We build driverless transport equipment to order, about 30 vehicles a year, each for a different customer's hall.
We need a low-profile automated guided vehicle that carries heavy assemblies from station to station.

1. Carry 3,000 kg. The load's centre of gravity may lie 450 mm above the deck and 80 mm off its middle.
2. Customers' load carriers locate on one M20 pin, 25 mm deep, on the lengthwise centreline and 135 mm ahead of the deck's middle.
3. Deck at most 400 mm above the floor; plan at most 2,050 x 1,150 mm over everything; turning circle on the spot at most 2.25 m.
4. The laden vehicle uses goods lifts rated at 4,000 kg.
5. Travel ahead, sideways and diagonally, and turn on the spot. At least 0.8 m/s ahead and 0.4 m/s sideways. Start laden up a 3 % ramp.
6. Run on indoor concrete with joints and hollows of up to 5 mm. Floors are wet-cleaned.
7. Run for four hours on a charge.
8. Detect people on all sides and stop laden within 1 m from full speed, to ISO 3691-4.
9. Find its way without lines in the floor. Stations have floor tags, which are read from no more than 30 mm.
10. Two people with hand tools must be able to steer and push a dead, empty vehicle. A laden one may be towed.
11. Drive fuses and safety controls must be reachable without lifting gear.
12. Build cost, bought parts included: at most EUR 40,000.
13. Our shop saws, cuts, folds, welds, turns, mills, grinds and powder-coats. Regular suppliers cast, forge, extrude, cut gears, wind springs, harden steel, mould plastics and rubber, and make circuit boards.

## Design

**Sideways travel without steering motors**

Two fixed drive wheels cannot travel sideways. Mecanum wheels can, but they put the load on small rollers that drop into floor joints. I choose two swivelling modules on the centreline, 450 mm ahead of and behind the middle, each with two separately driven wheels.

A steering motor on each module would add two motors and two reducers. The wheels can do that work. Rated pull is 2.39 Nm x 29 x 0.9 / 0.09 m = 693 N a wheel, and two opposed wheels on a 300 mm track give 208 Nm. Tyre scrub resists with about 2 x 0.4 x 4.8 kN x 17.5 mm = 67 Nm. This serves the cost limit. The price is that nothing but the wheels holds a module's angle on the move.

Cable loops would need end stops and unwinding. A slip ring on each swivel allows endless turning, and its encoder reports the angle.

**Sharing three tonnes with an uneven floor**

In a sideways run both modules stand on one line and cannot resist roll. Four twin-wheel casters at 320 mm to each side do that. If casters and drive wheels were both rigid, a hollow would leave drive wheels in the air, so both are sprung.

A caster gives 1,000 N/mm. Each drive wheel has a 34 N/mm coil with a 780 N/mm polyurethane spring inside it. Under 29.4 kN the frame sinks 29,400 / (4 x 1,000 + 4 x 814) = 4.1 mm. A drive wheel then carries about 4.8 kN and a caster 4.6 kN. The coil keeps an empty vehicle's wheel pressed down through its 11 mm of droop.

The spring stands directly above the axle, so the arm's pivot escapes most of the vertical load. It still takes a couple, because the wheel lies 74 mm beside the spring. At the bump stop, with about 13.7 kN on the wheel, that is 1.0 kNm. Two dry bushes, 69 mm between centres, see about 24 MPa on average, against 140 MPa rated.

**Fitting the drives between the wheels**

A 750 W servo motor with brake and encoder is 162 mm long. Two in line with their axles would widen the module's sweep from a 250 mm radius to about 295 mm. The vehicle would grow from 1.83 m to about 2.01 m, which uses nearly all the length allowed. I put the motors ahead of and behind the axles instead, each joined to its reducer by a toothed belt. One arm has to arch over the other's brake so that both pivots stay in line.

The 29:1 cycloidal reducer sits inside the wheel and carries it. Its bearings take 15 kN, against 13.7 kN at the stop, side force not counted; it has to be before release. Wheels of 180 mm at 103 rpm give 0.98 m/s.

Starting laden up the ramp takes about 1.1 kN for the slope, 1.2 kN for 0.3 m/s² and 0.5 kN of drag, 2.8 kN in all. Four wheels give 2.8 kN rated and 7.6 kN at the 60 A peak. Their grip at a friction of 0.4 is 0.4 x 19.2 = 7.7 kN, before the arms' torque reaction takes some away.

**Two scanners for four sides**

Four scanners would see everything, but two 270° units on opposite corners do too, and they also navigate. Pods on the tips of a full rectangle would sweep 2 x (1,025 + 120) = 2.29 m, which is too much. I cut the corners by 200 mm and put the pods on the cut faces; the sweep is 2.01 m.

The scanner axes then lie 54 mm inside the lines of the body's sides. A channel round all four sides lets them look along it. The panels' channel floor lies 57 mm in, 3 mm behind the axis.

**A frame round two turning circles**

At 30 vehicles a year, cast frames would need patterns that few vehicles pay for. I use laser-cut S355 webs of 10 mm that locate each other by tabs and are then welded. One side rail has the openings for both sides, so a single cutting program serves. The girders are shallow over the modules and deep beside the casters. Ring seats are milled flat where a bearing needs it.

The 10 mm deck rests on these webs. Over the 380 mm between girders an even 3 t load bends it by about 0.3 mm. A 25 mm deck on the same frame would add 196 kg and break the lift's limit. The locating socket is blind, because the batteries lie below it.

Folded 3 mm panels hang by two tongues and are held by two screws each. Steel walls shield the electrical bays from wheel spray.

**Battery and wiring**

Four 12.8 V, 150 Ah lithium iron phosphate blocks hold 7.7 kWh between the modules. Level running needs about 0.7 kW for the drives and 0.15 kW for the controls, or 3.4 kWh in four hours. The rest covers starts, turns and ageing.

The main power cables run along one side and most signals along the other. From the slip ring, the motor leads hang in free loops that follow the arms. Brake resistors absorb a stop when the battery refuses charge.

**Assembly, service and rescue**

The frame is welded, machined and coated first. Complete modules and casters go in from below; slip rings, battery and most electrics go in from above. The deck comes last, on four eye bolts, and then the panels.

Hand holes behind the side panels reach the fuses and the safety controller with the deck on. For rescue, a separate small battery releases the brakes. A 20 mm bar in a socket on the carrier's rim turns each module; a screw locks the trailing one straight, and the bar steers the other.

**Check against the brief**

1. Load: stability is met by calculation in ordinary stops. A sideways stop at 0.5 m/s² with the load at its limits tips with 3.65 kNm, and the trailing caster pair keeps more than 2 kN. The leading casters reach their spring stops. The frame's stress is still to be calculated, and the fault stop is open, see below.
2. Pin: met, with 32 mm of depth.
3. Size: met. Deck 360 mm, plan 1,831 x 1,008 mm over the buttons, turning circle 2.01 m.
4. Lift: not shown yet. I estimate 830 + 3,000 = 3,830 kg of 4,000 without the swivel brakes; the vehicle must be weighed with them.
5. Travel: speeds met, 0.98 m/s ahead and 0.5 m/s sideways. The ramp start is met by calculation, but it uses all the rated pull and relies on peak current for reserve, and for the 1.7 kN that swinging the casters round adds. A laden spin on grippy concrete is to be tested: an estimated 3.1 kNm, against 7.6 kN x 0.45 m = 3.4 kNm at peak.
6. Floor: to be tested. From the empty ride height the drive wheels have 11 mm down and 15 mm up, but a laden caster has only 2 mm of spring travel left over a ridge, and its load on the stop must be worked out. The tag reader's guard hangs 15 mm above the floor, and I expect only about 7 mm in the worst ordinary sideways stop, and 5.8 mm if the brakes drop. A 5 mm hollow nearly uses that up, so guard and reader must be raised, within the 30 mm for tags. Wet cleaning: not shown; the holes in the splash walls are open and must be shielded, and the sealing of motors and slip rings must be specified.
7. Four hours: to be tested.
8. Stopping: missed as long as a fault stop can swerve, see below. An ordinary stop takes 0.98² / (2 x 1.0) = 0.48 m plus the scanner's delay; to be tested, as is conformity with the standard. Detection on all sides is open: the channel floor lies 3 mm behind the scanner axis, but the panel screws' heads stand 3.3 mm high and just reach into its line. They must be made flatter, and beam width and alignment need working out.
9. Guidance: the reader's distance is met, at 23 mm empty and about 19 mm laden. Navigation is to be tested.
10. Rescue: provided for. Releasing the brakes also takes a hold-to-run grip, which is more than hand tools, and the radio console's may be far away. So each vehicle carries a grip of its own, in a box under a shelf behind the plain side panel, which comes off for the lock screws anyway. The release switch also takes a key, so a spare one lies in the box. The push, about 400 N by estimate, is to be tested.
11. Access: met, with the side panels off.
12. Cost: not costed; the parts must first be priced. Steering by the drive wheels, two scanners that also navigate, and laser-cut plate serve it.
13. Making: within the trades named, except zinc plating, blackening and tinning, which need a supplier.

Two more weak spots remain. With no swivel brakes, unequal wheel brakes can turn a module in a fault stop, so ordinary stops are steered under power. In a fault stop the laden vehicle could still swerve into someone beside its path, so before release each swivel needs a spring-applied brake that closes with the wheel brakes, and opens with them for a rescue. If one wheel brake fails, its neighbour turns the module with 3.2 Nm x 29 / 0.09 m x 0.15 m = 155 Nm, against 67 Nm of scrub. The swivel brake's torque with its margin, its place round the slip ring, its wiring and its draw on the small battery have still to be worked out. If the brakes drop in a sideways run, a leading caster may reach its rated 12 kN, so it needs a higher rating, or the brakes a gentler closing. The model does not yet have the swivel brakes.

design.py (build123d, millimetres) builds the pieces and their assembly, and ends with product, the parts list, where each made piece names the folder of its shop programs. Its other words: bodies: what moves as one, the first standing still; joins: how the copies of a body hold; joints: a tree, each at 0 in the pose drawn; stops: copies that meet at the end of a range; couples: gears, screws, belts and cables; rolls: how it runs on the floor; springs: their two ends; cables: drawn only; order: each copy with the way it comes from, and how far; show: about six seconds of the product at work; along: threaded on before the wire is fixed; bends: pressed aside as the other moves; carries: the load of its use; yearly: how many are made in a year; spec: the ratings, loads, sizes and flows of such a product; drives: what moves each axis; tools: tool points with their payload. Part 1 of 4:

FILE: design.py
"""Low-deck driverless carrier for 3 t: two swivelling twin-wheel drive modules, four sprung casters and a central battery."""
from math import acos, atan2, cos, degrees, dist, radians, sin, sqrt, tan

from build123d import *


def mirrored(*spots):
    """Each spot and its twin across the middle."""
    return [(side * x, y) for x, y in spots for side in (-1, 1)]


def grid(pitch_x, pitch_y, x=0, y=0):
    return [(x + i * pitch_x / 2, y + j * pitch_y / 2) for i, j in ((1, 1), (-1, 1), (-1, -1), (1, -1))]


def bolt_circle(diameter, count, start=0):
    return [(diameter / 2 * cos(radians(start + 360 * k / count)), diameter / 2 * sin(radians(start + 360 * k / count))) for k in range(count)]


# Threads and screws
PITCH = {3: 0.5, 4: 0.7, 5: 0.8, 6: 1, 8: 1.25, 10: 1.5, 12: 1.75, 16: 2, 20: 2.5}
TAP_DRILL = {3: 2.5, 4: 3.3, 5: 4.2, 6: 5, 8: 6.8, 10: 8.5, 12: 10.2, 16: 14, 20: 17.5}
CLEAR = {3: 3.4, 4: 4.5, 5: 5.5, 6: 6.6, 8: 9, 10: 11, 12: 13.5, 16: 17.5}
CAP_HEAD = {3: (5.5, 2.5), 4: (7, 3), 5: (8.5, 4), 6: (10, 5), 8: (13, 6), 10: (16, 8), 12: (18, 10), 16: (24, 14)}  # ISO 4762: diameter, key
BUTTON_HEAD = {4: (7.6, 2.2, 2.5), 5: (9.5, 2.75, 3), 6: (10.5, 3.3, 4), 8: (14, 4.4, 5)}  # ISO 7380: diameter, height, key
PLAIN_WASHER = {8: (8.4, 16, 1.6), 10: (10.5, 20, 2)}  # ISO 7089, 300 HV, under the heads on the slots of motor plates and side rail: bore, diameter, thickness
LEAD_IN = 0.5

# Body
LENGTH, WIDTH, CORNER_CUT = 1800, 980, 200
SKIRT_Z, FRAME_TOP = 36, 348
DECK_T, FACING_T, DECK_INSET = 10, 2, 5
DECK_Z = FRAME_TOP + DECK_T + FACING_T
SOCKET_AT, SOCKET_D, SOCKET_THREAD = (135, 0), 48, 20
SOCKET_NECK, SOCKET_H, SOCKET_HEAD, SOCKET_DEPTHS = 36, 48, 2, (32, 37)  # depths of thread and of drill
CHANNEL_Z, CHANNEL_MOUTH, CHANNEL_FLOOR, CHANNEL_DEPTH = 150, 100, 42, 60
CHANNEL_SLOPE = (CHANNEL_MOUTH - CHANNEL_FLOOR) / 2 / CHANNEL_DEPTH
HALF_L, HALF_W = LENGTH / 2, WIDTH / 2
DIAGONAL = HALF_L + HALF_W - CORNER_CUT

# Corner plates; spots are (across the plate, above the floor)
CORNER_T, CORNER_HALF = 20, CORNER_CUT / sqrt(2)
CORNER_BACK = DIAGONAL - CORNER_T * sqrt(2)
LAMP_Z, LAMP_W, LAMP_H, LAMP_R, LENS_T, LENS_LEDGE, LENS_GAP = 313, 134, 54, 5.5, 6, 7, 0.5
SLOT_Z, SLOT_W, SLOT_H, SLOT_R = 252, 98, 40, 7
GUARD_Z = 102
HOOD_HOLES = mirrored((124, 262), (124, 209))
HOLDER_HOLES, SPARE_HOLES = mirrored((69, 236)), mirrored((69, 209))
BRACKET_HOLES = mirrored((25, 209), (25, 146))
GUARD_HOLES, DOWEL_HOLES, DOWEL_D = mirrored((81, GUARD_Z)), mirrored((57, GUARD_Z)), 8
OUTER_TOW_HOLES, INNER_TOW_HOLES = mirrored((94, 64)), mirrored((52, 64))

# Panels
PANEL_T, PANEL_R, PANEL_FLANGE, PANEL_SETBACK, PANEL_TOP = 3, 3, 17, 7, 347
SIDE_HALF, END_HALF = HALF_L - CORNER_CUT - PANEL_SETBACK, HALF_W - CORNER_CUT - PANEL_SETBACK
EAR_W, EAR_REACH, SEAM = 26, 21, 1.5
EAR_SLOT, PANEL_PLAY, WIDE_HOLE = 3, 1, {5: 6.6, 6: 7.5}  # take up the scatter of welding and folding
TONGUE_W, TONGUE_REACH, SIDE_TONGUE_X, END_TONGUE_X, TONGUE_NOTCH = 40, 50, 330, 120, (48, 5)  # a panel hangs in its rail by two tongues
STUB_LENGTH, STUB_SLOPE_LENGTH, CLINCH_HOLE = 52.4 - SEAM, 54, 8.75  # hole for an M6 clinch nut
BUTTON_Z, BUTTON_HOLE = 225, 22.3  # IEC 60947-5-1 mounting hole
SERVICE_Z, ISOLATOR_X, CHARGE_X = 290, 0, -115  # far side
RELEASE_X, GRIP_X, STOP_X, AERIAL_X, SOUNDER_X = DEVICE_X = -220, -280, -340, -420, -480  # the last two stand in the hand hole of the rail
SWITCH_NECK, SWITCH_HOLE, SWITCH_PITCH, SWITCH_DEPTH, BUTTON_PASS = 50, 54, 84, 50, 40
SWITCH_SCREWS = [(side * SWITCH_PITCH / 2 - x, SERVICE_Z) for x in (ISOLATOR_X, CHARGE_X) for side in (-1, 1)]

# Scanner pods
POD_AXIS, POD_R, POD_ANGLE, POD_HALF = 65, 55, 55, 134
HOOD_T, HOOD_TOP, HOOD_FLANGE_Z, HOOD_LOW, HOOD_RAMP = 2, 276, 196, 168, 64
PEEP_Z, PEEP_D = 200, 8
GUARD_T, GUARD_HALF, GUARD_SEAT, GUARD_BORE = 15, 108, 15, 11
SCANNER_R, SCANNER_BACK, SCANNER_Z, SCANNER_HEAD_Z, SCANNER_TOP = 51, 11, 114, 172, 266  # 102 x 105 x 152 safety scanner, head down
SCANNER_HOLES, SCANNER_SOCKETS = [(28, 190), (28, 215)], mirrored((16, SLOT_Z))  # one socket for supply and stop channels, one for Ethernet
BRACKET_T, BRACKET_REACH, BRACKET_Z, BRACKET_TONGUE = 3, 40, (178, 228), (76, 134)
BRACKET_PLAY = 0.4  # on each side of the scanner, for the folds and the powder; its screws draw the legs in
BRACKET_HALF = SCANNER_R + BRACKET_PLAY + BRACKET_T

# Lamps
HOLDER_T, HOLDER_HALF, HOLDER_WEB, HOLDER_DEPTH, HOLDER_Z = 2, 80, 112, 26, (226, 344)
HOLDER_WINDOW, GROMMET_HOLE, GROMMET_BORE = (24, 14), 22, 17  # an M12 plug passes the grommet
LAMP_BOARD, LAMP_BOARD_HOLES, BOARD_T, BOARD_HOLE = (96, 46), grid(86, 36), 1.6, 3.2
STANDOFF_D, STANDOFF_H = 4.2, 10

# Floor-tag reader and its guard, under the right-hand skirt
BLADE_X, BLADE_Y, BLADE_Z, BLADE_T = (535, 685), (-484, -430), 15, 8
READER_AT, READER, READER_WINDOW, READER_HOLES = (605, -454), (90, 32, 18), (56, 48), mirrored((38, 0))
FOOT_U, FOOT_TOP = (-112, -36), 82

# Cables, plugs and clips
POWER_D, SIGNAL_D, CORE_D, BRAKE_LEAD_D = 13, 6, 6.5, 5
POWER_PLUG, SIGNAL_PLUG, SOCKET_L, PLUG_GRIP = (23, 27, 50), (12, 15, 38), 8, 7  # M23 and M12: thread, diameter, length beyond the socket
CLIP_W, CLIP_FOOT, CLIP_H, CLIP_REACH = 10, 1.5, 5.5, 12  # cable's axis above the foot, and beside the screw
GUARD_CLIP, SHELF_CLIPS = (-58, 0, 90), [(110, -38, 90), (-80, -38, 90), (-136, 72, 0)]  # the reader's cable: place, and angle to the screw


def clip_screw(x, y, angle):
    return x + CLIP_REACH * cos(radians(angle)), y + CLIP_REACH * sin(radians(angle))


# Welded frame
WEB_T, TAB_H, TAB_PLAY, TAB_Z = 10, 20, 0.6, 315
RAIL_INSET, RAIL_Z = 18, 200
HAND_AT, HAND_HOLE = (455, 280), (120, 70, 15)  # behind the side panels, to the fuses and the safety controller
RAIL_Y, RAIL_X = HALF_W - RAIL_INSET - WEB_T, HALF_L - RAIL_INSET - WEB_T
BULKHEAD_X, BULKHEAD_Z, SKIRT_PROP = 178, 45, (88, 116)
GIRDER_Y, GIRDER_Z, GIRDER_STEP = 190, 280, 630
RIB_X, RIB_STEP = 535, 250
DUCT_W, DUCT_H, DUCT_Z, DUCT_Y, DUCT_X = 90, 44, 314, 362, 690  # cable openings
PAD_T, PAD_GAP = 20, 15
SHELF_T, SHELF, END_SHELF_X = 6, (RIB_X - BULKHEAD_X - WEB_T, 2 * (RAIL_Y - DUCT_Y)), 715
BAY_X = RIB_X - SHELF[0] / 2
WALL_T, WALL_TOP, WALL_HOLE = 3, FRAME_TOP - 2, (SHELF_CLIPS[2][0], 304)  # splash walls
LUG_X, LUG_W, LUG_TIP, LUG_H, LUG_HOLE, LUG_PITCH, LUG_PLAY, LUG_LEAD_IN = 620, 128, 112, 50, 30, 84, 3, 4
LUG_BOLT, LUG_PEG = (-LUG_PITCH / 2, -LUG_HOLE), (LUG_PITCH / 2, -LUG_HOLE)
LUG_EYE, EYE_NOTCH = (0, -LUG_HOLE), 46  # the deck's lifting thread, for a DIN 580 M10 eye bolt, and the notch that lets this rise out of the rail
BRIDGE_X, BRIDGE, BRIDGE_Z, TIE_SLOT, TIE_SLOTS = 682, (72, 2 * GIRDER_Y, 3), 285, (6, 4), grid(56, 120) + grid(56, 300)

# Spring-loaded casters, with a 175 x 140 plate and holes at 140 x 105
CASTER_X, CASTER_Y, CASTER_H, CASTER_TRAIL, CASTER_D, CASTER_W, CASTER_SHOULDER = 645, 320, 180, 45, 125, 40, 6
CASTER_PLATE, CASTER_HOLES, LINK_BLADE, FORK_Z = (140, 175, 12), grid(105, 140), 18, 138
CASTER_PRELOAD, CASTER_RATE, CASTER_TRAVEL = 500, 1000, 6  # N, N/mm and mm, all at the wheel
CASTER_PIVOT, CASTER_PIN, CASTER_BOSS, STACK_X, STACK_Z, STACK_D = 88, 16, 14, 45, 82, (50, 25.4)  # the link's pivot and its disc springs
CASTER_AXLE, CASTER_HUB = 25, 44  # the axle's diameter, and its length to each side of the link's middle
CASTER_RANGE = round(degrees(CASTER_TRAVEL / (CASTER_PIVOT + CASTER_TRAIL)), 2)
SHIM_T = RAIL_Z - CASTER_H

# Swivel
MODULE_X = 450
PLATE_T, RECESS, CARRIER_Z = 20, 2, 252
RING_D, RING_BORE, RING_SPLIT, RING_H, RING_STEP, RING_PLAY = 300, 200, 250, 35, 4, 0.1
RING_Z = CARRIER_Z + PLATE_T - RECESS
MODULE_PLATE_Z = RING_Z + RING_H - RECESS
OUTER_RING_HOLES, INNER_RING_HOLES = bolt_circle(280, 12, 15), bolt_circle(220, 12, 15)
CENTRE_HOLE, ACCESS_HOLE, PILOT_PLAY = 90, 36, 0.04
HEAD_Z, HEAD_FLANGE, HEAD, HEAD_HOLES, HEAD_DOWEL, HEAD_DOWEL_D = MODULE_PLATE_Z + PLATE_T, (124, 108, 3), (80, 72, 22), grid(104, 88), (-54, 0), 5  # the slip ring's fixed head
HEAD_PILOT, HEAD_GLANDS, ENCODER_D, ENCODER_H = 10, (12, 60, 18), 84, 30
DRUM_D, DRUM_Z, DRUM_HOLE, DRUM_FLATS, DRUM_SOCKET_Z, DRUM_LANES = 72, 150, 76, 20, 226, (-10, 14)  # its turning drum; the lanes are those of a motor's two plugs
DRIVER_W, DRIVER_R, DRIVER_SLOT = 12, 43, (48, 4.5)  # the drum's key, and the reach and corner radius of its keyway
POWER_LANE, FEEDBACK_LANE = 11, 22
CLAMP_X, CLAMP, CLAMP_PITCH, CLAMP_BITE = 170, (20, 80, 10), 68, 0.8
CLAMP_HOLES = [(CLAMP_X, -CLAMP_PITCH / 2), (CLAMP_X, CLAMP_PITCH / 2)]
INNER_RING_SEAT = RING_SPLIT - 2 + RING_PLAY
MODULE_FIXTURE, CARRIER_FIXTURE = grid(320, 320), [(x, side * y) for x, y in ((-85, 110), (115, 125)) for side in (1, -1)]  # hold the plates on the mill

# Steering by hand: six sockets hang from the carrier's rim, and a screw under the frame enters one of them
CARRIER_R, STEER_ANGLES = 250, (24, 90, 156, -156, -90, -24)
STEER_BAR, STEER_LOW, STEER_Z, STEER_HOLE = (40, 30), 155, 172, (21, 30)  # the hole takes a 20 mm bar
LOCK_Y, LOCK_SCREW, LOCK_TIP = -268, (16, 90), 4  # parked, the screw's tip stands so far out of its eye

# Swing arm and wheel drive; spots are (ahead of the axle, above the axle)
WHEEL_D, WHEEL_W, TRACK, HUB_D, HUB_BORE, HUB_WEB, HUB_FILLET = 180, 70, 300, 165, 144, 10, 2
HUB_GROOVE, HUB_GROOVE_Z, TYRE_SHOULDER = (10, 1), (-WHEEL_W / 4, WHEEL_W / 4), 4  # the grooves key the tyre sideways
AXLE_Z = WHEEL_D / 2
ARM_Y, ARM_T, ARM_R, ARM_TOP = 110, 44, 63, 60
PIVOT_X, PIN_D, PIN_PLAY, PIN_LENGTH, PIN_GROOVE = 185, 30, 0.04, 93, (11, 1.5)
BUSH_D, BUSH_PRESS, BUSH_L, BUSH_FLANGE, BUSH_LEAD_IN = 34, 0.06, 18, (42, 2), 1.5  # wrapped flanged bush 30 x 34 x 20
PIVOT_SHIM_T, END_PLAY = 2.5, 0.1  # DIN 988 rings 30 x 42, picked on assembly from 1 to 4 thick to suit the welded fork
LEG_GAP = BUSH_FLANGE[1] + END_PLAY + PIVOT_SHIM_T
STOP_AT, STOP_BORE, STOP_RING_BORE, STOP_SCREW, EAR_R = (115, 105), 55, 43, 16, 37
SLEEVE_D, SLEEVE_BORE, SLEEVE_PLAY, SLEEVE_L = 25, 17, 0.1, ARM_T + 2 * LEG_GAP + PLATE_T + 1
ARM_SWING = degrees((STOP_RING_BORE - SLEEVE_D + SLEEVE_PLAY) / dist(STOP_AT, (PIVOT_X, 0)))
ARM_DROOP = 3.4  # 11 mm down from the empty ride height, which leaves 15 up
ARM_RANGE = [-ARM_DROOP, round(ARM_SWING - ARM_DROOP, 2)]
STOP_RING_AT = tuple(round(v, 2) for v in Vector(PIVOT_X, 0) + Vector(STOP_AT[0] - PIVOT_X, STOP_AT[1]).rotate(Axis.Z, ARM_SWING / 2 - ARM_DROOP))[:2]
ARCH_R, ARCH_TOP, ARCH_ROOT, ARM_TAIL = 41, 50, 42, 155
LEG_TAB, LEG_Y = (150, 190), (ARM_Y - ARM_T - LEG_GAP, ARM_Y + LEG_GAP + PLATE_T)
SPRING_Y, SPRING_D, SPRING_WIRE, SPRING_COILS, SPRING_FREE, SPRING_FITTED = 76, 65, 7.5, 5, 112, 84  # 34 N/mm, 0.95 kN
SHORT_SPRING_FREE = 109  # 0.1 kN less, for the arched arm's greater weight at the wheel
LOAD_SPRING_D, LOAD_SPRING_SQUEEZE = 40, 0.5  # polyurethane of 95 Shore A and 42 N/mm2: 780 N/mm, 0.4 kN when empty
SPRING_HOLES = [(0, -SPRING_Y), (0, SPRING_Y)]
SEAT_T, CAP_T, SEAT_BOSS, SEAT_SPIGOT, SEAT_PLAY, CAP_DIMPLE = 6, 8, (49.5, 10), (12, 8), 0.2, (17, 3)
CAP_SOCKET = (LOAD_SPRING_D + SEAT_PLAY, 3)
SPRING_Z, LOAD_SPRING_L = AXLE_Z + ARM_TOP + SEAT_T, SPRING_FITTED - 2 * SEAT_BOSS[1] + CAP_SOCKET[1] + LOAD_SPRING_SQUEEZE
CAP_Z = SPRING_Z + SPRING_FITTED + CAP_T
MOTOR_X, MOTOR_SQUARE, MOTOR_SPIGOT, MOTOR_HOLES, SHAFT_D = 110, 80, 70, bolt_circle(90, 4, 45), 19  # IEC 60072 servo flange 80
MOTOR_FLANGE, MOTOR_L, BRAKE_L, FEEDBACK_L = 8, 112, 32, 18
LEAD_BOX, LEAD_BOX_Y, GLAND_NOSE, GLAND_DROP = (8, 22, 58), -4.5, 14, 12  # on the side of the motor that faces the rim; its glands lie below the axle
GLANDS = ((-27, CORE_D), (-16, CORE_D), (-5, CORE_D), (6, BRAKE_LEAD_D), (18, SIGNAL_D))  # lane and lead: three phases, brake and encoder
MOTOR_PLATE, MOTOR_PLATE_HOLES, BELT_TAKE_UP = (80, 124, 10), grid(54, 102), 3
MOTOR_Y = ARM_Y - ARM_T - MOTOR_PLATE[2]
BELT_CASE_R, BELT_CASE_DEPTH, INPUT_HOLE = 30, 27, 56
COVER_T, COVER_R, COVER_HOLES = 2, 50, [(-41, 0), (50, 41), (50, -41)]
REDUCER_RATIO, REDUCER_PILOT, REDUCER_HOLES, REDUCER_FLANGE, REDUCER_L = 29, (80, 5), bolt_circle(112, 8, 22.5), 8, 56
WHEEL_PILOT, WHEEL_HOLES = 40, bolt_circle(68, 8, 22.5)
TEETH, BELT_PITCH, BELT_W, PULLEY_D, GROOVE_W, GROOVE_DEPTH = 28, 5, 15, 43.4, 3.3, 2.2  # HTD 5M
PULLEY_HUB, PULLEY_FLANGE, PULLEY_RELIEF, PULLEY_L, PULLEY_SEAT = (36, 10), (50, 2), (38, 2), 29, 4
KEY_W, KEY_L, KEY_FLOOR, KEYWAY_TO = 6, 25, 6, 12.3  # DIN 6885 A 6 x 6 x 25
BELT_Y = MOTOR_Y + PULLEY_SEAT + (PULLEY_L + PULLEY_HUB[1] + PULLEY_FLANGE[1]) / 2
PULLEY_Y = (MOTOR_Y + PULLEY_SEAT, 2 * BELT_Y - MOTOR_Y - PULLEY_SEAT)
ARM_NOSE, PIN_SCREW = 26, (10, 20)  # from the pivot to the seat of the pin screw's nut

# Battery
BATTERY, BATTERY_PITCH, TERMINAL_X, TERMINAL_H = (330, 172, 220), 174, 135, 8
TRAY_T, TRAY_Z, TRAY_HALF, TRAY_TOP, TRAY_HOLES = 3, 50, 375, 250, [(y, 230) for y in (-280, 0, 280)]
TRAY_SHIM, TRAY_SHIM_DROP = (620, 36, 3), 12
TRAY_X = BULKHEAD_X - TRAY_SHIM[2]
BATTERY_TOP = TRAY_Z + TRAY_T + BATTERY[2]
POST_D, POSTS, BAR = 18, grid(120, 714), (40, 744, 15)
BAR_PAD, PAD_SQUEEZE = (15, 690, 8), 3  # about 400 N a bar
BAR_Z = BATTERY_TOP + BAR_PAD[2] - PAD_SQUEEZE
LINK_W, LINK_T, WASHER_T = 25, 3, 2
BATTERY_COVER, COVER_PITCH = (330, 550, 2), 480
BAR_HOLES, BAR_THREADS = [(0, -POSTS[0][1]), (0, POSTS[0][1])], [(0, -COVER_PITCH / 2), (0, COVER_PITCH / 2)]
BATTERY_COVER_HOLES = grid(2 * POSTS[0][0], COVER_PITCH)

# Electrics
DRIVE, DRIVE_X, DRIVE_HOLES = (116, 218, 40), 780, grid(90, 204)
CHOPPER, CHOPPER_AT, CHOPPER_PITCH = (116, 56, 40), (13, 150), 128  # chopper and resistor stand to either side of a drive
CHOPPER_HOLES = [(CHOPPER_AT[0] + x, y) for x, y in grid(CHOPPER_PITCH, 2 * CHOPPER_AT[1])]
MOUNT, MOUNT_HOLES, ISOLATOR_H = (330, 160, 4), grid(300, 130), 15
MOUNT_TOP = RAIL_Z + SHELF_T + ISOLATOR_H + MOUNT[2]
CONTACTORS, CONTACTOR_PITCH, FUSE_BLOCK_X, FUSE_BLOCK_PITCH = (-120, -15), 68, 105, 112
CHARGE_RELAY_X, PRECHARGE_X, RELAY_POLE = -68, 41, 10
CONTACTOR_HOLES = [(x, side * CONTACTOR_PITCH / 2) for x in CONTACTORS for side in (-1, 1)]
SWITCHGEAR_HOLES = CONTACTOR_HOLES + [(x, side * FUSE_BLOCK_PITCH / 2) for x in (FUSE_BLOCK_X, CHARGE_RELAY_X, PRECHARGE_X) for side in (-1, 1)]
BACKUP, BACKUP_HOLES = (150, 92, 48), grid(164, 70)
GRIP_BOX, GRIP_BOX_AT, GRIP_BOX_PITCH = (180, 110, 70), (58, 12), 196  # under the control shelf, between the bulkhead and the lock eye
GRIP_BOX_HOLES = [(GRIP_BOX_AT[0] + side * GRIP_BOX_PITCH / 2, GRIP_BOX_AT[1]) for side in (-1, 1)]
DIN_RAIL_L, DIN_RAIL_HOLES, UNIT_H = 316, mirrored((150, 0)), 59  # EN 60715 rail 35 x 7.5
UNITS = {"safety": (-92, 94), "vehicle": (0, 84), "switch": (63, 36), "radio": (111, 54)}  # place on the rail and width
CONVERTER_X, CONVERTER, CONVERTER_PITCH = -80, (140, 90, 38), 152
CONVERTER_HOLES = [(CONVERTER_X + side * CONVERTER_PITCH / 2, 0) for side in (-1, 1)]
BOARD_X, BOARD, BOARD_HOLES = 78, (126, 110), grid(114, 98)
BOARD_PLUGS = {"safety": (-54, -34), "vehicle": (-54, -18), "control": (-54, 0), "sounder": (-54, 18), "supply": (-54, 34),
               "drives": (28, -30), "lamp 4": (54, -30), "lamp 1": (54, -12), "lamp 3": (54, 6), "lamp 2": (54, 24)}
SWITCHGEAR_H, FOOT_T, BARREL_D, BARREL_L = 43, 4, 22, 34
LOW, MID, HIGH = DUCT_Z - 10, DUCT_Z, DUCT_Z + 10  # the harness lies in three layers
ON_TOP = HIGH + 7  # and one thin lead above them
CLAMP_Z = HEAD_Z + CLAMP[2]


UP = (Align.CENTER, Align.CENTER, Align.MIN)
DOWN = (Align.CENTER, Align.CENTER, Align.MAX)


def outline(*corners, plane=Plane.XY):
    """A face through corners (x, y), or (x, y, radius) where they are rounded."""
    with BuildSketch() as face:
        Polygon(*[corner[:2] for corner in corners], align=None)
        for x, y, radius in (corner for corner in corners if len(corner) == 3):
            fillet(face.vertices().sort_by_distance((x, y, 0))[0], radius)
    return plane * face.sketch


def symmetric(*half):
    """The corners of one half, followed by those of the other."""
    return [*half, *[(-corner[0], *corner[1:]) for corner in reversed(half) if corner[0]]]


def folded(path, thickness, radius, plane=Plane.XY):
    """The section of a sheet that lies to the left of path. A third number is a corner's own inside radius."""
    ways = [(Vector(b[:2]) - Vector(a[:2])).normalized() for a, b in zip(path, path[1:])]
    near, far = [], []
    for corner, before, after in zip(path, [ways[0], *ways], [*ways, ways[-1]]):
        shift = Vector(-before.Y - after.Y, before.X + after.X) * (thickness / (1 + before.dot(after)))
        turn, inside = before.cross(after).Z, corner[2] if len(corner) == 3 else radius
        radii = ((), ()) if abs(turn) < 1e-6 else ((inside + thickness,), (inside,))[::1 if turn > 0 else -1]
        near.append((*corner[:2], *radii[0]))
        far.append((corner[0] + shift.X, corner[1] + shift.Y, *radii[1]))
    return outline(*near, *reversed(far), plane=plane)


def turned(*profile):
    """A half section (radius, z) to revolve about Z."""
    return outline(*profile, plane=Plane.XZ)


def at_height(spots, z):
    return [(x, y, z) for x, y in spots]


# Frame

def make_corner_plate():
    """Origin on the floor under the middle of the outer face. The notches carry the scan channel round the corner."""
    waist = CORNER_HALF - CHANNEL_DEPTH * sqrt(2)
    half = [(CORNER_HALF, SKIRT_Z, 3), (CORNER_HALF, CHANNEL_Z - CHANNEL_MOUTH / 2, 3), (waist, CHANNEL_Z - CHANNEL_FLOOR / 2), (waist, CHANNEL_Z + CHANNEL_FLOOR / 2),
            (CORNER_HALF, CHANNEL_Z + CHANNEL_MOUTH / 2, 3), (CORNER_HALF, FRAME_TOP)]
    with BuildPart() as plate:
        extrude(outline(*symmetric(*half)), -CORNER_T)
        with BuildSketch():
            with Locations((0, SLOT_Z)):
                RectangleRounded(SLOT_W, SLOT_H, SLOT_R)
            with Locations((0, LAMP_Z)):
                RectangleRounded(LAMP_W - 2 * LENS_LEDGE, LAMP_H - 2 * LENS_LEDGE, LAMP_R)
        extrude(amount=-CORNER_T, mode=Mode.SUBTRACT)
        with BuildSketch(), Locations((0, LAMP_Z)):
            RectangleRounded(LAMP_W, LAMP_H, LAMP_R)
        extrude(amount=-LENS_T, mode=Mode.SUBTRACT)
        for size, spots in ((5, HOLDER_HOLES + SPARE_HOLES), (6, HOOD_HOLES + GUARD_HOLES), (8, BRACKET_HOLES), (DOWEL_D, DOWEL_HOLES), (10, INNER_TOW_HOLES), (12, OUTER_TOW_HOLES)):
            with Locations(*spots):
                Hole(size / 2)
    return plate.part


def make_channel_stub():
    """Closes the channel between a panel and its corner plate, and carries the panel's screw."""
    angle = atan2(CHANNEL_SLOPE, 1)
    tip = (CHANNEL_FLOOR / 2 + STUB_SLOPE_LENGTH * sin(angle), STUB_SLOPE_LENGTH * cos(angle))
    bend = PANEL_R * tan((radians(90) - angle) / 2)
    with BuildPart() as stub:
        extrude(folded([tip, (CHANNEL_FLOOR / 2, 0), (-CHANNEL_FLOOR / 2, 0), (-tip[0], tip[1])], PANEL_T, PANEL_R, Plane.YZ), STUB_LENGTH)
        for side in (-1, 1):
            slope = Plane((0, side * CHANNEL_FLOOR / 2, 0), (1, 0, 0), (0, -cos(angle), side * sin(angle)))
            mitre = outline((STUB_LENGTH, bend), (STUB_LENGTH, bend + STUB_SLOPE_LENGTH), (STUB_LENGTH - STUB_SLOPE_LENGTH * cos(angle), bend + STUB_SLOPE_LENGTH), plane=slope)
            extrude(mitre, 2 * PANEL_T, both=True, mode=Mode.SUBTRACT)
        with Locations((EAR_REACH - SEAM, 0)):
            Hole(CLINCH_HOLE / 2)
    return stub.part


def tab(x, way):
    """The corners of a locating tab on an upright edge, from below."""
    return [(x, TAB_Z - TAB_H / 2), (x + way * WEB_T, TAB_Z - TAB_H / 2), (x + way * WEB_T, TAB_Z + TAB_H / 2), (x, TAB_Z + TAB_H / 2)]


PEG_HOLES = [(x + LUG_PEG[0], z + LUG_PEG[1]) for x, z in mirrored((LUG_X, FRAME_TOP))]


def tongue_notches(x):
    """In a rail's top edge, for the two tongues of its panel."""
    with BuildSketch() as notches, Locations(*mirrored((x, FRAME_TOP))):
        RectangleRounded(TONGUE_NOTCH[0], 2 * TONGUE_NOTCH[1], 2)
    return notches.sketch


def make_side_rail():
    """Both rails have the openings of the service panel, and the deck's bolt slots and peg threads, so that either fits either side."""
    half = CORNER_BACK - RAIL_Y - WEB_T
    with BuildPart() as rail:
        with BuildSketch():
            with Locations((0, (RAIL_Z + FRAME_TOP) / 2)):
                Rectangle(2 * half, FRAME_TOP - RAIL_Z)
            with Locations(*mirrored((BULKHEAD_X + WEB_T / 2, TAB_Z), (RIB_X + WEB_T / 2, TAB_Z))):
                Rectangle(WEB_T + TAB_PLAY, TAB_H + TAB_PLAY, mode=Mode.SUBTRACT)
            with Locations(*mirrored((LUG_X, FRAME_TOP))), Locations(LUG_BOLT):
                SlotCenterToCenter(LUG_PLAY, CLEAR[10] + 1, mode=Mode.SUBTRACT)
            with Locations(*mirrored((LUG_X, FRAME_TOP))):
                SlotCenterToCenter(2 * LUG_HOLE, EYE_NOTCH, 90, mode=Mode.SUBTRACT)
            with Locations(*mirrored(HAND_AT)):
                RectangleRounded(*HAND_HOLE, mode=Mode.SUBTRACT)
        extrude(amount=WEB_T)
        extrude(tongue_notches(SIDE_TONGUE_X), WEB_T, mode=Mode.SUBTRACT)
        with Locations(*PEG_HOLES):
            Hole(10 / 2)
        with Locations(*[(-x, SERVICE_Z) for x in (RELEASE_X, GRIP_X, STOP_X)]):
            Hole(BUTTON_PASS / 2)
        with Locations(*[(-x, SERVICE_Z) for x in (ISOLATOR_X, CHARGE_X)]):
            Hole(SWITCH_HOLE / 2)
        with Locations(*SWITCH_SCREWS):
            Hole(CLEAR[6] / 2)
    return rail.part


def make_end_rail():
    half = CORNER_BACK - RAIL_X - WEB_T
    with BuildPart() as rail:
        with BuildSketch():
            with Locations((0, (RAIL_Z + FRAME_TOP) / 2)):
                Rectangle(2 * half, FRAME_TOP - RAIL_Z)
            with Locations(*mirrored((GIRDER_Y + WEB_T / 2, TAB_Z))):
                Rectangle(WEB_T + TAB_PLAY, TAB_H + TAB_PLAY, mode=Mode.SUBTRACT)
            with Locations((0, RAIL_Z)):
                SlotCenterToCenter(2 * (BUTTON_Z - RAIL_Z), BUTTON_PASS, 90, mode=Mode.SUBTRACT)
        extrude(amount=WEB_T)
        extrude(tongue_notches(END_TONGUE_X), WEB_T, mode=Mode.SUBTRACT)
    return rail.part


def make_bulkhead():
    """Its ends stand just behind the side panels' channel and skirt, and prop them against a kick."""
    edge, skirt = HALF_W - CHANNEL_DEPTH - PANEL_PLAY, HALF_W - PANEL_T - PANEL_PLAY
    half = [(skirt, BULKHEAD_Z, 5), (skirt, SKIRT_PROP[0], 5), (edge, SKIRT_PROP[1]), (edge, RAIL_Z - 15), (RAIL_Y, RAIL_Z), *tab(RAIL_Y, 1), (RAIL_Y, FRAME_TOP)]
    with BuildPart() as bulkhead:
        extrude(outline(*symmetric(*half)), WEB_T)
        with BuildSketch():
            with Locations(*mirrored((GIRDER_Y + WEB_T / 2, TAB_Z))):
                Rectangle(WEB_T + TAB_PLAY, TAB_H + TAB_PLAY)
            with Locations(*mirrored((DUCT_Y, DUCT_Z))):
                SlotOverall(DUCT_W, DUCT_H)
        extrude(amount=WEB_T, mode=Mode.SUBTRACT)
        with Locations(*TRAY_HOLES):
            Hole(8 / 2)
    return bulkhead.part


def make_girder():
    """Shallow over the drive module, deep beside the caster."""
    start = BULKHEAD_X + WEB_T
    with BuildPart() as girder:
        extrude(outline((start, GIRDER_Z), (GIRDER_STEP, GIRDER_Z, 20), (GIRDER_STEP, RAIL_Z), (RAIL_X, RAIL_Z), *tab(RAIL_X, 1), (RAIL_X, FRAME_TOP),
                        (start, FRAME_TOP), *reversed(tab(start, -1))), WEB_T)
        with BuildSketch():
            with Locations((RIB_X + WEB_T / 2, TAB_Z)):
                Rectangle(WEB_T + TAB_PLAY, TAB_H + TAB_PLAY)
            with Locations((DUCT_X, DUCT_Z)):
                SlotOverall(DUCT_W, DUCT_H)
        extrude(amount=WEB_T, mode=Mode.SUBTRACT)
    return girder.part


def make_cross_rib():
    start = GIRDER_Y + WEB_T
    with BuildPart() as rib:
        extrude(outline((start, GIRDER_Z), (RIB_STEP, GIRDER_Z, 10), (RIB_STEP, RAIL_Z), (RAIL_Y, RAIL_Z), *tab(RAIL_Y, 1), (RAIL_Y, FRAME_TOP),
                        (start, FRAME_TOP), *reversed(tab(start, -1))), WEB_T)
        with BuildSketch(), Locations((DUCT_Y, DUCT_Z)):
            SlotOverall(DUCT_W, DUCT_H)
        extrude(amount=WEB_T, mode=Mode.SUBTRACT)
    return rib.part


def make_module_plate():
    """The slewing ring's outer ring sits in the recess underneath. The bore centres the slip ring's head, and a dowel clocks it."""
    with BuildPart() as plate:
        Box(2 * GIRDER_Y, 2 * GIRDER_Y, PLATE_T, align=UP)
        revolve(turned((0, 0), ((RING_D + RING_PLAY) / 2 + LEAD_IN, 0), ((RING_D + RING_PLAY) / 2, LEAD_IN), ((RING_D + RING_PLAY) / 2, RECESS), (0, RECESS)), Axis.Z, mode=Mode.SUBTRACT)
        with Locations((0, 0, PLATE_T)):
            CounterSinkHole(CENTRE_HOLE / 2, CENTRE_HOLE / 2 + LEAD_IN, counter_sink_angle=90)
        for size, spots in ((ACCESS_HOLE, SPRING_HOLES), (CLEAR[10], OUTER_RING_HOLES), (5, HEAD_HOLES + CLAMP_HOLES), (HEAD_DOWEL_D, [HEAD_DOWEL]), (CLEAR[6], MODULE_FIXTURE)):
            with Locations(*spots):
                Hole(size / 2)
    return plate.part


def make_caster_pad():
    """Origin on the caster's axis."""
    edge = CORNER_BACK - PAD_GAP * sqrt(2)
    corners = [(RIB_X + WEB_T, RIB_STEP), (GIRDER_STEP, GIRDER_Y + WEB_T), (RAIL_X, GIRDER_Y + WEB_T), (RAIL_X, edge - RAIL_X), (edge - RAIL_Y, RAIL_Y), (RIB_X + WEB_T, RAIL_Y)]
    with BuildPart() as pad:
        extrude(outline(*[(x - CASTER_X, y - CASTER_Y) for x, y in corners]), PAD_T / 2, both=True)
        with Locations(*CASTER_HOLES):
            Hole(12 / 2)
    return pad.part


def make_caster_shim():
    # Where the welded pads scatter, shim foil is added until all four casters stand in one plane; none is drawn
    with BuildPart() as shim:
        with BuildSketch():
            RectangleRounded(*CASTER_PLATE[:2], 10)
            RectangleRounded(60, 90, 15, mode=Mode.SUBTRACT)
        extrude(amount=SHIM_T)
        with Locations(*CASTER_HOLES):
            Hole(CLEAR[12] / 2)
    return shim.part


def make_shelf():
    with BuildPart() as shelf:
        Box(*SHELF, SHELF_T, align=UP)
        with Locations(*MOUNT_HOLES):
            Hole(6 / 2)
        with Locations(*[clip_screw(*clip) for clip in SHELF_CLIPS], *GRIP_BOX_HOLES):
            Hole(4 / 2)
    return shelf.part


def make_splash_wall():
    """Shuts a side bay off from the wheels. Its hole is a vent, and in one bay the way of the reader's cable. Origin on the floor under its middle."""
    with BuildPart() as wall:
        with BuildSketch(), Locations((0, (RAIL_Z + SHELF_T + WALL_TOP) / 2)):
            Rectangle(SHELF[0], WALL_TOP - RAIL_Z - SHELF_T)
        extrude(amount=WALL_T)
        with Locations(WALL_HOLE):
            Hole(GROMMET_HOLE / 2)
    return wall.part


def make_end_wall():
    """Shuts a drive's bay off from the wheels, from the end shelf up to the cable bridge."""
    with BuildPart() as wall:
        with BuildSketch(), Locations((0, (RAIL_Z + BRIDGE_Z) / 2)):
            Rectangle(2 * GIRDER_Y, BRIDGE_Z - RAIL_Z)
        extrude(amount=WALL_T)
    return wall.part


def make_cable_bridge():
    """The cables that cross between the girders are tied on to it, clear of the turning module."""
    with BuildPart() as bridge:
        with BuildSketch():
            Rectangle(*BRIDGE[:2])
            with Locations(*TIE_SLOTS):
                Rectangle(*TIE_SLOT, rotation=90, mode=Mode.SUBTRACT)
        extrude(amount=BRIDGE[2])
    return bridge.part


def make_end_shelf():
    """Spreads the heat of the drive and its braking resistor into the frame. Origin under the drive."""
    with BuildPart() as shelf:
        with Locations(((END_SHELF_X + RAIL_X) / 2 - DRIVE_X, 0)):
            Box(RAIL_X - END_SHELF_X, 2 * GIRDER_Y, SHELF_T, align=UP)
        with Locations(*DRIVE_HOLES, *CHOPPER_HOLES):
            Hole(5 / 2)
    return shelf.part


# Deck

def deck_outline():
    x, y, edge = HALF_L - DECK_INSET, HALF_W - DECK_INSET, DIAGONAL - 1
    return outline(*symmetric((edge - y, -y, 5), (x, x - edge, 5), (x, edge - x, 5), (edge - y, y, 5)))


def make_deck_plate():
    """With the side panels off, it hangs level from a spreader on four eye bolts in its lugs, which lie evenly round its centre of gravity."""
    with BuildPart() as deck:
        extrude(deck_outline(), DECK_T)
        with Locations(SOCKET_AT):
            Hole((SOCKET_NECK + 0.5) / 2)
    return deck.part


def make_deck_facing():
    with BuildPart() as facing:
        extrude(deck_outline(), FACING_T)
        with Locations(SOCKET_AT):
            Hole((SOCKET_D + 1) / 2)
    return facing.part


def make_deck_socket():
    """Takes the M20 locating pin of a load carrier; it is no lifting point. It is blind, as the batteries lie under it. Origin under the head."""
    low, thread, drilled = (SOCKET_HEAD - depth for depth in (SOCKET_H, *SOCKET_DEPTHS))
    core = TAP_DRILL[SOCKET_THREAD] / 2
    with BuildPart() as socket:
        revolve(turned((SOCKET_THREAD / 2, thread), (core, thread), (core, drilled), (0, drilled), (0, low), (SOCKET_NECK / 2 - 1, low),
                       (SOCKET_NECK / 2, low + 1), (SOCKET_NECK / 2, 0), (SOCKET_D / 2, 0), (SOCKET_D / 2, SOCKET_HEAD - LEAD_IN),
                       (SOCKET_D / 2 - LEAD_IN, SOCKET_HEAD), (SOCKET_THREAD / 2 + 2, SOCKET_HEAD), (SOCKET_THREAD / 2, SOCKET_HEAD - 2)), Axis.Z)
    return socket.part


def make_deck_lug():
    """On the near side it is bolted to the rail. On the far side it stands clear, and a screw in the rail enters it as a peg. Its bevel leads the deck in between the rails."""
    with BuildPart() as lug:
        extrude(outline(*symmetric((LUG_TIP / 2, -LUG_H, 8), (LUG_W / 2, 0))), WEB_T)
        extrude(outline((-LUG_H, WEB_T - LUG_LEAD_IN), (LUG_LEAD_IN - LUG_H, WEB_T), (-LUG_H, WEB_T), plane=Plane.YZ), LUG_W / 2, both=True, mode=Mode.SUBTRACT)
        for size, spot in ((10, LUG_BOLT), (10, LUG_EYE), (CLEAR[12], LUG_PEG)):
            with Locations(spot):
                Hole(size / 2)
    return lug.part


# Panels: X along the panel, Y above the floor, Z outward from its face

def panel(half, tongue_x, openings=()):
    floor_z = PANEL_T - CHANNEL_DEPTH
    floor = CHANNEL_MOUTH / 2 + floor_z * CHANNEL_SLOPE
    path = [(PANEL_TOP, -PANEL_FLANGE), (PANEL_TOP, 0), (CHANNEL_Z + CHANNEL_MOUTH / 2, 0), (CHANNEL_Z + floor, floor_z), (CHANNEL_Z - floor, floor_z),
            (CHANNEL_Z - CHANNEL_MOUTH / 2, 0), (SKIRT_Z, 0), (SKIRT_Z, -PANEL_FLANGE)]
    bend = PANEL_R + PANEL_T
    with BuildPart() as cover:
        extrude(folded(path, PANEL_T, PANEL_R, Plane.YZ), half, both=True)
        with BuildSketch(Plane.XY.offset(floor_z)), Locations((0, CHANNEL_Z)):
            SlotCenterToCenter(2 * (half + EAR_REACH), EAR_W)
            with Locations(*mirrored((half + EAR_REACH, 0))):
                SlotCenterToCenter(EAR_SLOT, CLEAR[6], mode=Mode.SUBTRACT)
        extrude(amount=-PANEL_T)
        with BuildSketch(Plane.XZ.offset(-PANEL_TOP)), Locations(*mirrored((tongue_x, -(bend + TONGUE_REACH) / 2))):
            RectangleRounded(TONGUE_W, TONGUE_REACH - bend, 5)
        extrude(amount=PANEL_T)
        for z in (SKIRT_Z, PANEL_TOP):  # the flanges are mitred to clear the corner plates
            for side in (-1, 1):
                mitre = outline((side * half, -bend), (side * half, -bend - PANEL_FLANGE), (side * (half - PANEL_FLANGE), -bend - PANEL_FLANGE), plane=Plane.XZ.offset(-z))
                extrude(mitre, bend, both=True, mode=Mode.SUBTRACT)
        for x, z, size in openings:
            with Locations((x, z)):
                Hole(size / 2, PANEL_T)
    return cover.part


def make_side_panel():
    return panel(SIDE_HALF, SIDE_TONGUE_X)


def make_service_panel():
    """The far side, with brake release key and its grip's socket, stop button, sounder, aerial, isolator and charge socket."""
    return panel(SIDE_HALF, SIDE_TONGUE_X, [*[(-x, SERVICE_Z, BUTTON_HOLE) for x in DEVICE_X], *[(-x, SERVICE_Z, SWITCH_HOLE) for x in (ISOLATOR_X, CHARGE_X)]])


def make_end_panel():
    return panel(END_HALF, END_TONGUE_X, [(0, BUTTON_Z, BUTTON_HOLE)])


# Scanner pods: X across the corner plate, Y outward from it, Z above the floor

def pod_half_width(out):
    """Of the hood's outside, so far out from the corner plate."""
    return (POD_R + (POD_AXIS - out) * cos(radians(POD_ANGLE))) / sin(radians(POD_ANGLE))


POD_TIP = POD_AXIS + POD_R / cos(radians(POD_ANGLE))


def make_pod_hood():
    root, angle = pod_half_width(HOOD_T), radians(POD_ANGLE)
    bend = HOOD_T * tan(angle / 2)
    with BuildPart() as hood:
        extrude(folded([(POD_HALF, HOOD_T), (root, HOOD_T), (0, POD_TIP, POD_R - HOOD_T), (-root, HOOD_T), (-POD_HALF, HOOD_T)], HOOD_T, HOOD_T, Plane.XY.offset(HOOD_LOW)), HOOD_TOP - HOOD_LOW)
        for side in (-1, 1):  # the lower edge rises toward the flanges
            wall = Plane((side * root, HOOD_T, 0), (-side * cos(angle), sin(angle), 0), (sin(angle), side * cos(angle), 0))
            extrude(outline((-POD_R, HOOD_LOW), (HOOD_RAMP, HOOD_LOW), (2 * bend, HOOD_FLANGE_Z), (-POD_R, HOOD_FLANGE_Z), plane=wall), POD_R / 2, both=True, mode=Mode.SUBTRACT)
        with Locations(Plane.XZ), Locations(*HOOD_HOLES):
            Hole(WIDE_HOLE[6] / 2, HOOD_T)
        with Locations(Plane.XZ.offset(-POD_AXIS - POD_R)), Locations((0, PEEP_Z)):
            Cylinder(PEEP_D / 2, 4 * HOOD_T, mode=Mode.SUBTRACT)
    return hood.part


def make_pod_lid():
    with BuildPart() as lid:
        extrude(outline(*symmetric((pod_half_width(HOOD_T), 0), (pod_half_width(HOOD_T), HOOD_T), (0, POD_TIP, POD_R))), HOOD_T)
    return lid.part


def make_pod_guard():
    """Shields the scanner's head from below. Origin at half its thickness."""
    heel = (POD_TIP - GUARD_HALF * tan(radians(POD_ANGLE)))
    with BuildPart() as guard:
        extrude(outline(*symmetric((GUARD_HALF, 0), (GUARD_HALF, heel), (0, POD_TIP, POD_R))), GUARD_T / 2, both=True)
        with Locations(Plane.XZ):
            with Locations(*[(x, 0) for x, _ in GUARD_HOLES]):
                Hole(CLEAR[6] / 2, GUARD_SEAT)
            with Locations(*[(x, 0, -GUARD_SEAT) for x, _ in GUARD_HOLES]):
                Cylinder(GUARD_BORE / 2, POD_AXIS, align=DOWN, mode=Mode.SUBTRACT)
            with Locations(*[(x, 0) for x, _ in DOWEL_HOLES]):
                Hole(DOWEL_D / 2, GUARD_SEAT)
    return guard.part


def make_scanner_bracket():
    with BuildPart() as bracket:
        extrude(folded([(-BRACKET_HALF, BRACKET_REACH), (-BRACKET_HALF, 0), (BRACKET_HALF, 0), (BRACKET_HALF, BRACKET_REACH)], BRACKET_T, BRACKET_T, Plane.XY.offset(BRACKET_Z[0])), BRACKET_Z[1] - BRACKET_Z[0])
        extrude(outline(*symmetric((BRACKET_TONGUE[0] / 2, BRACKET_TONGUE[1], 8), (BRACKET_TONGUE[0] / 2, BRACKET_Z[0])), plane=Plane.XZ), -BRACKET_T)
        with Locations(Plane.XZ), Locations(*BRACKET_HOLES):
            Hole(CLEAR[8] / 2)
        with Locations(Plane.YZ), Locations(*SCANNER_HOLES):
            Hole(CLEAR[5] / 2)
    return bracket.part


# Lamps

def make_lamp_lens():
    with BuildPart() as lens:
        with BuildSketch():
            RectangleRounded(LAMP_W - 2 * LENS_GAP, LAMP_H - 2 * LENS_GAP, LAMP_R - LENS_GAP)
        extrude(amount=LENS_T)
    return lens.part


def lamp_holder(cable_ways):
    """Origin on the floor under the corner plate's back."""
    web = HOLDER_WEB / 2
    with BuildPart() as holder:
        path = [(-HOLDER_HALF, -HOLDER_T), (-web, -HOLDER_T), (-web, -HOLDER_DEPTH), (web, -HOLDER_DEPTH), (web, -HOLDER_T), (HOLDER_HALF, -HOLDER_T)]
        extrude(folded(path, HOLDER_T, HOLDER_T, Plane.XZ.offset(-HOLDER_Z[1])), HOLDER_Z[1] - HOLDER_Z[0])
        for size, spots in ((WIDE_HOLE[5], HOLDER_HOLES), (STANDOFF_D, [(x, LAMP_Z + y) for x, y in LAMP_BOARD_HOLES]), *cable_ways):
            with Locations(*spots):
                Hole(size / 2)
        with BuildSketch(), Locations((0, LAMP_Z)):
            RectangleRounded(*HOLDER_WINDOW, 3)
        extrude(amount=-HOLDER_DEPTH, mode=Mode.SUBTRACT)
    return holder.part


def make_lamp_holder():
    return lamp_holder([])


def make_pod_lamp_holder():
    """The scanner's two leads are drawn out through it, and plugged in before the scanner is pushed home."""
    return lamp_holder([(GROMMET_HOLE, SCANNER_SOCKETS)])


def bare_board(size, holes):
    with BuildPart() as board:
        with BuildSketch():
            RectangleRounded(*size, 2)
        extrude(amount=BOARD_T)
        with Locations(*holes):
            Hole(BOARD_HOLE / 2)
    return board.part


def make_lamp_board():
    return bare_board(LAMP_BOARD, LAMP_BOARD_HOLES)


def make_distribution_board():
    return bare_board(BOARD, BOARD_HOLES)

# Reader guard

def make_reader_guard():
    """Origin under the reader. The window is open to the inner edge, so that no steel closes round the antenna. The tail runs under the corner plate to the foot."""
    run, tail = 83, 18
    knee = (BLADE_X[1] + run - tail, BLADE_Y[0] + run + tail)
    corners = [(BLADE_X[0], BLADE_Y[0], 4), (BLADE_X[1], BLADE_Y[0], 4), (BLADE_X[1] + run, BLADE_Y[0] + run, 4), (*knee, 4), (knee[0] - knee[1] + BLADE_Y[1], BLADE_Y[1], 10), (BLADE_X[0], BLADE_Y[1], 4)]
    with BuildPart() as guard:
        extrude(outline(*[(x - READER_AT[0], y - READER_AT[1], radius) for x, y, radius in corners]), BLADE_T)
        with BuildSketch(), Locations((0, READER_WINDOW[1] / 4)):
            RectangleRounded(*READER_WINDOW, 4)
        extrude(amount=BLADE_T, mode=Mode.SUBTRACT)
        with Locations(*READER_HOLES, clip_screw(*GUARD_CLIP)):
            Hole(4 / 2)
    return guard.part


def make_guard_foot():
    with BuildPart() as foot:
        extrude(outline((FOOT_U[0], BLADE_Z + BLADE_T), (FOOT_U[1], BLADE_Z + BLADE_T), (FOOT_U[1], FOOT_TOP, 8), (FOOT_U[0], FOOT_TOP, 8)), -BLADE_T)
        for size, spot in ((12, OUTER_TOW_HOLES[0]), (10, INNER_TOW_HOLES[0])):
            with Locations(spot):
                Hole(CLEAR[size] / 2)
    return foot.part


# Drive module

LEG_SLOTS = [(sum(LEG_TAB) / 2, side * (y - PLATE_T / 2)) for side in (-1, 1) for y in LEG_Y]
STEER_PLACES = [Rot(0, 0, angle) * Pos(CARRIER_R, 0) for angle in STEER_ANGLES]


def make_carrier_plate():
    """The slewing ring's inner ring sits in the recess on top. Both pairs of legs stand at the same end, so that pull and braking load the two wheels alike."""
    seat, (reach, corner) = INNER_RING_SEAT / 2, DRIVER_SLOT
    with BuildPart() as plate:
        Cylinder(CARRIER_R, PLATE_T, align=UP)
        revolve(turned((0, PLATE_T), (seat + LEAD_IN, PLATE_T), (seat, PLATE_T - LEAD_IN), (seat, PLATE_T - RECESS), (0, PLATE_T - RECESS)), Axis.Z, mode=Mode.SUBTRACT)
        with BuildSketch():
            with Locations(*LEG_SLOTS):
                Rectangle(LEG_TAB[1] - LEG_TAB[0] + TAB_PLAY, PLATE_T + TAB_PLAY)
            with Locations(*STEER_PLACES):
                Rectangle(2 * STEER_BAR[0], STEER_BAR[1] + TAB_PLAY)
            with Locations((reach / 2, 0)):  # the keyway that turns the slip ring's drum
                RectangleRounded(reach, DRIVER_W, corner)
        extrude(amount=PLATE_T, mode=Mode.SUBTRACT)
        for size, spots in ((DRUM_HOLE, [(0, 0)]), (CLEAR[10], INNER_RING_HOLES), (16, SPRING_HOLES), (CLEAR[6], CARRIER_FIXTURE)):
            with Locations(*spots):
                Hole(size / 2)
    return plate.part


def make_steering_socket():
    """Welded into a notch of the carrier plate. It takes the bar that turns a dead module, or the tip of the lock screw. Origin in the mouth of its hole, which runs along -Z."""
    with BuildPart() as socket:
        with BuildSketch(), Locations((0, (STEER_LOW + RING_Z) / 2 - STEER_Z)):
            Rectangle(STEER_BAR[1], RING_Z - STEER_LOW)
        extrude(amount=-STEER_BAR[0])
        CounterSinkHole(STEER_HOLE[0] / 2, STEER_HOLE[0] / 2 + 1, STEER_HOLE[1], counter_sink_angle=90)
    return socket.part


def make_lock_eye():
    """Welded under a shelf on the near side. Its screw, run in to the nut, pins the module straight ahead. Origin on the screw's axis, in the face toward the module."""
    with BuildPart() as eye:
        with BuildSketch(), Locations((0, (STEER_LOW + RAIL_Z) / 2 - STEER_Z)):
            Rectangle(STEER_BAR[1], RAIL_Z - STEER_LOW)
        extrude(amount=STEER_BAR[0])
        Hole(LOCK_SCREW[0] / 2)
    return eye.part


def carrier_leg(stop_hole):
    """Origin on the axle. It reaches round the motor to the pivot, where it holds one of the arm's two bushes, and fits either side."""
    top, boss, low, knee = CARRIER_Z - AXLE_Z, 25, -28, 78
    with BuildPart() as leg:
        extrude(outline((PIVOT_X - boss, low, boss - 1), (PIVOT_X + boss, low, boss - 1), (PIVOT_X + boss, knee), (LEG_TAB[1] + 10, top), (LEG_TAB[1], top), (LEG_TAB[1], top + PLATE_T - RECESS),
                        (LEG_TAB[0], top + PLATE_T - RECESS), (LEG_TAB[0], top), (STOP_AT[0] - boss, top), (STOP_AT[0] - boss, knee, 20), (PIVOT_X - boss, knee, 10)), PLATE_T)
        with Locations(Pos(PIVOT_X, 0) * Rot(180, 0, 0), Pos(PIVOT_X, 0, PLATE_T)):
            CounterSinkHole(BUSH_D / 2, BUSH_D / 2 + BUSH_LEAD_IN, counter_sink_angle=90)
        with Locations(STOP_AT):
            Hole(stop_hole / 2)
    return leg.part


def make_inner_leg():
    return carrier_leg(STOP_SCREW)


def make_outer_leg():
    return carrier_leg(SLEEVE_D)


ARM_PLATE_HOLES = [(MOTOR_X + x, y) for x, y in MOTOR_PLATE_HOLES]
ARM_THREADS = {4: (8, 11), 6: (10, 14), 8: (16, ARM_T)}  # depth of thread and of drill
SEAT_Z = ARM_Y - SPRING_Y


def arm_hinge(side):
    """An arm's outline from its pivot's nose over the ear; side is 1 where the pivot lies beyond the motor, and -1 where it lies opposite."""
    (x, y), nose = STOP_RING_AT, PIVOT_X + ARM_NOSE
    return [(side * nose, ARM_NOSE - 8, 24), (side * (x + EAR_R), y - 10, 30), (side * (x + EAR_R), y + EAR_R, EAR_R - 1), (side * (x - EAR_R), y + EAR_R, EAR_R - 1)]


def wheel_arm(corners, side):
    """Origin on the axle in the wheel-side face; the belt case opens toward +Z."""
    pilot, pivot = REDUCER_PILOT[0] / 2, (side * PIVOT_X, 0)
    with BuildPart() as arm:
        extrude(outline(*corners), ARM_T, dir=(0, 0, 1))
        with BuildSketch(Plane.XY.offset(ARM_T)), Locations((MOTOR_X / 2, 0)):
            SlotCenterToCenter(MOTOR_X, 2 * BELT_CASE_R)
        extrude(amount=-BELT_CASE_DEPTH, mode=Mode.SUBTRACT)
        Hole(INPUT_HOLE / 2)
        with Locations(Plane.XY.offset(ARM_T)):
            for size, spot in ((PIN_D, pivot), (STOP_BORE, (side * STOP_RING_AT[0], STOP_RING_AT[1]))):
                with Locations(spot):
                    CounterSinkHole(size / 2, size / 2 + LEAD_IN, counter_sink_angle=90)
            for size, spots in ((8, ARM_PLATE_HOLES), (4, COVER_HOLES)):
                with Locations(*spots):
                    CounterBoreHole(TAP_DRILL[size] / 2, size / 2, *ARM_THREADS[size])
        revolve(turned((0, 0), (pilot + LEAD_IN, 0), (pilot, LEAD_IN), (pilot, REDUCER_PILOT[1] + 1), (0, REDUCER_PILOT[1] + 1)), Axis.Z, mode=Mode.SUBTRACT)
        with Locations(Rot(180, 0, 0)):
            with Locations(pivot):
                CounterSinkHole(PIN_D / 2, PIN_D / 2 + LEAD_IN, counter_sink_angle=90)
            with Locations(*REDUCER_HOLES):
                CounterBoreHole(TAP_DRILL[6] / 2, 6 / 2, *ARM_THREADS[6])
        with Locations(Pos(0, ARM_TOP, SEAT_Z) * Rot(-90, 0, 0)):
            Hole(SEAT_SPIGOT[0] / 2, SEAT_SPIGOT[1] + 2)
        with Locations(Pos(side * (PIVOT_X + ARM_NOSE), 0, ARM_T / 2) * Rot(0, side * 90, 0)):
            Hole(PIN_SCREW[0] / 2, ARM_NOSE)
    return arm.part


def make_swing_arm():
    """Its motor lies between the axle and the pivot."""
    return wheel_arm([(-ARM_R, -ARM_R, ARM_R - 1), (ARM_TAIL, -ARM_R, 20), (PIVOT_X + ARM_NOSE, 8 - ARM_NOSE, 24), *arm_hinge(1),
                      (STOP_RING_AT[0] - EAR_R, ARM_TOP, 20), (-ARM_R, ARM_TOP, 30)], 1)


def make_arched_arm():
    """Its motor lies beyond the axle, and it arches over the brake of the other arm's motor to a pivot in line with that arm's."""
    near_wall, far_wall = ARCH_R - MOTOR_X, -ARCH_R - MOTOR_X
    return wheel_arm([(ARM_TAIL, ARM_TOP, 10), (ARM_TAIL, -ARM_R, 10), (near_wall, -ARM_R, ARM_R - 1), (near_wall, ARCH_TOP, ARCH_R - 1), (far_wall, ARCH_TOP, ARCH_R - 1),
                      (far_wall, -ARM_NOSE, 10), (-PIVOT_X - ARM_NOSE, -ARM_NOSE, 20), *arm_hinge(-1), (EAR_R - STOP_RING_AT[0], STOP_RING_AT[1] - 10, 10), (-ARCH_ROOT, ARM_TOP, 20)], -1)


def make_pivot_pin():
    """Origin in its middle. A set screw in the groove fixes it in the arm, and its ends turn in the bushes of the two legs."""
    # The wheel stands 74 beside its springs. The bushes span 89, and take that couple with 11 MPa at their edges under 3 t, 19 with side grip, and 31 at the bump stop.
    radius, end, (width, depth) = (PIN_D - PIN_PLAY) / 2, PIN_LENGTH / 2, PIN_GROOVE
    half = [(0, end), (radius - 1, end), (radius, end - 1), (radius, width / 2), (radius - depth, width / 2)]
    with BuildPart() as pin:
        revolve(turned(*half, *[(r, -z) for r, z in reversed(half)]), Axis.Z)
    return pin.part


def make_stop_ring():
    """Lines the arm's ear, and cushions it against the stop sleeve at both ends of the travel."""
    with BuildPart() as ring:
        Cylinder(STOP_BORE / 2, ARM_T - 2, align=UP)
        Hole(STOP_RING_BORE / 2)
    return ring.part


def make_stop_sleeve():
    """Its screw clamps it against the inner leg; its other end slides in the outer leg."""
    outer = (SLEEVE_D - SLEEVE_PLAY) / 2
    with BuildPart() as sleeve:
        revolve(turned((SLEEVE_BORE / 2, 0), (outer - LEAD_IN, 0), (outer, LEAD_IN), (outer, SLEEVE_L), (SLEEVE_BORE / 2, SLEEVE_L)), Axis.Z)
    return sleeve.part


def soft_spring():
    with BuildPart() as spring:
        Cylinder(SPRING_D / 2, SPRING_FITTED, align=UP)
        Hole(SPRING_D / 2 - SPRING_WIRE)
    return spring.part


def make_spring():
    """Soft, so that its wheel keeps its grip down into a dip."""
    return soft_spring()


def make_short_spring():
    """The arched arm's: it leaves both wheels of a module with the same load."""
    return soft_spring()


def make_load_spring():
    """A stiff elastomer buffer inside the coil. As the casters give under the payload, it brings nearly half of that on to the drive wheels, and damps the frame."""
    with BuildPart() as spring:
        Cylinder(LOAD_SPRING_D / 2, LOAD_SPRING_L, align=UP)
    return spring.part


def spring_boss(z):
    """The rim and centring boss that the coil stands on, from its seating face at z."""
    return [(SPRING_D / 2, z), (SEAT_BOSS[0] / 2, z), (SEAT_BOSS[0] / 2, z + 3), (SEAT_BOSS[0] / 2 - 2, z + SEAT_BOSS[1]), (0, z + SEAT_BOSS[1])]


def make_spring_seat():
    """The face of its boss presses the load spring."""
    spigot, depth = (SEAT_SPIGOT[0] - SEAT_PLAY) / 2, SEAT_SPIGOT[1]
    with BuildPart() as seat:
        revolve(turned((0, -depth), (spigot - 1, -depth), (spigot, 1 - depth), (spigot, 0), (SPRING_D / 2, 0), *spring_boss(SEAT_T)), Axis.Z)
    return seat.part
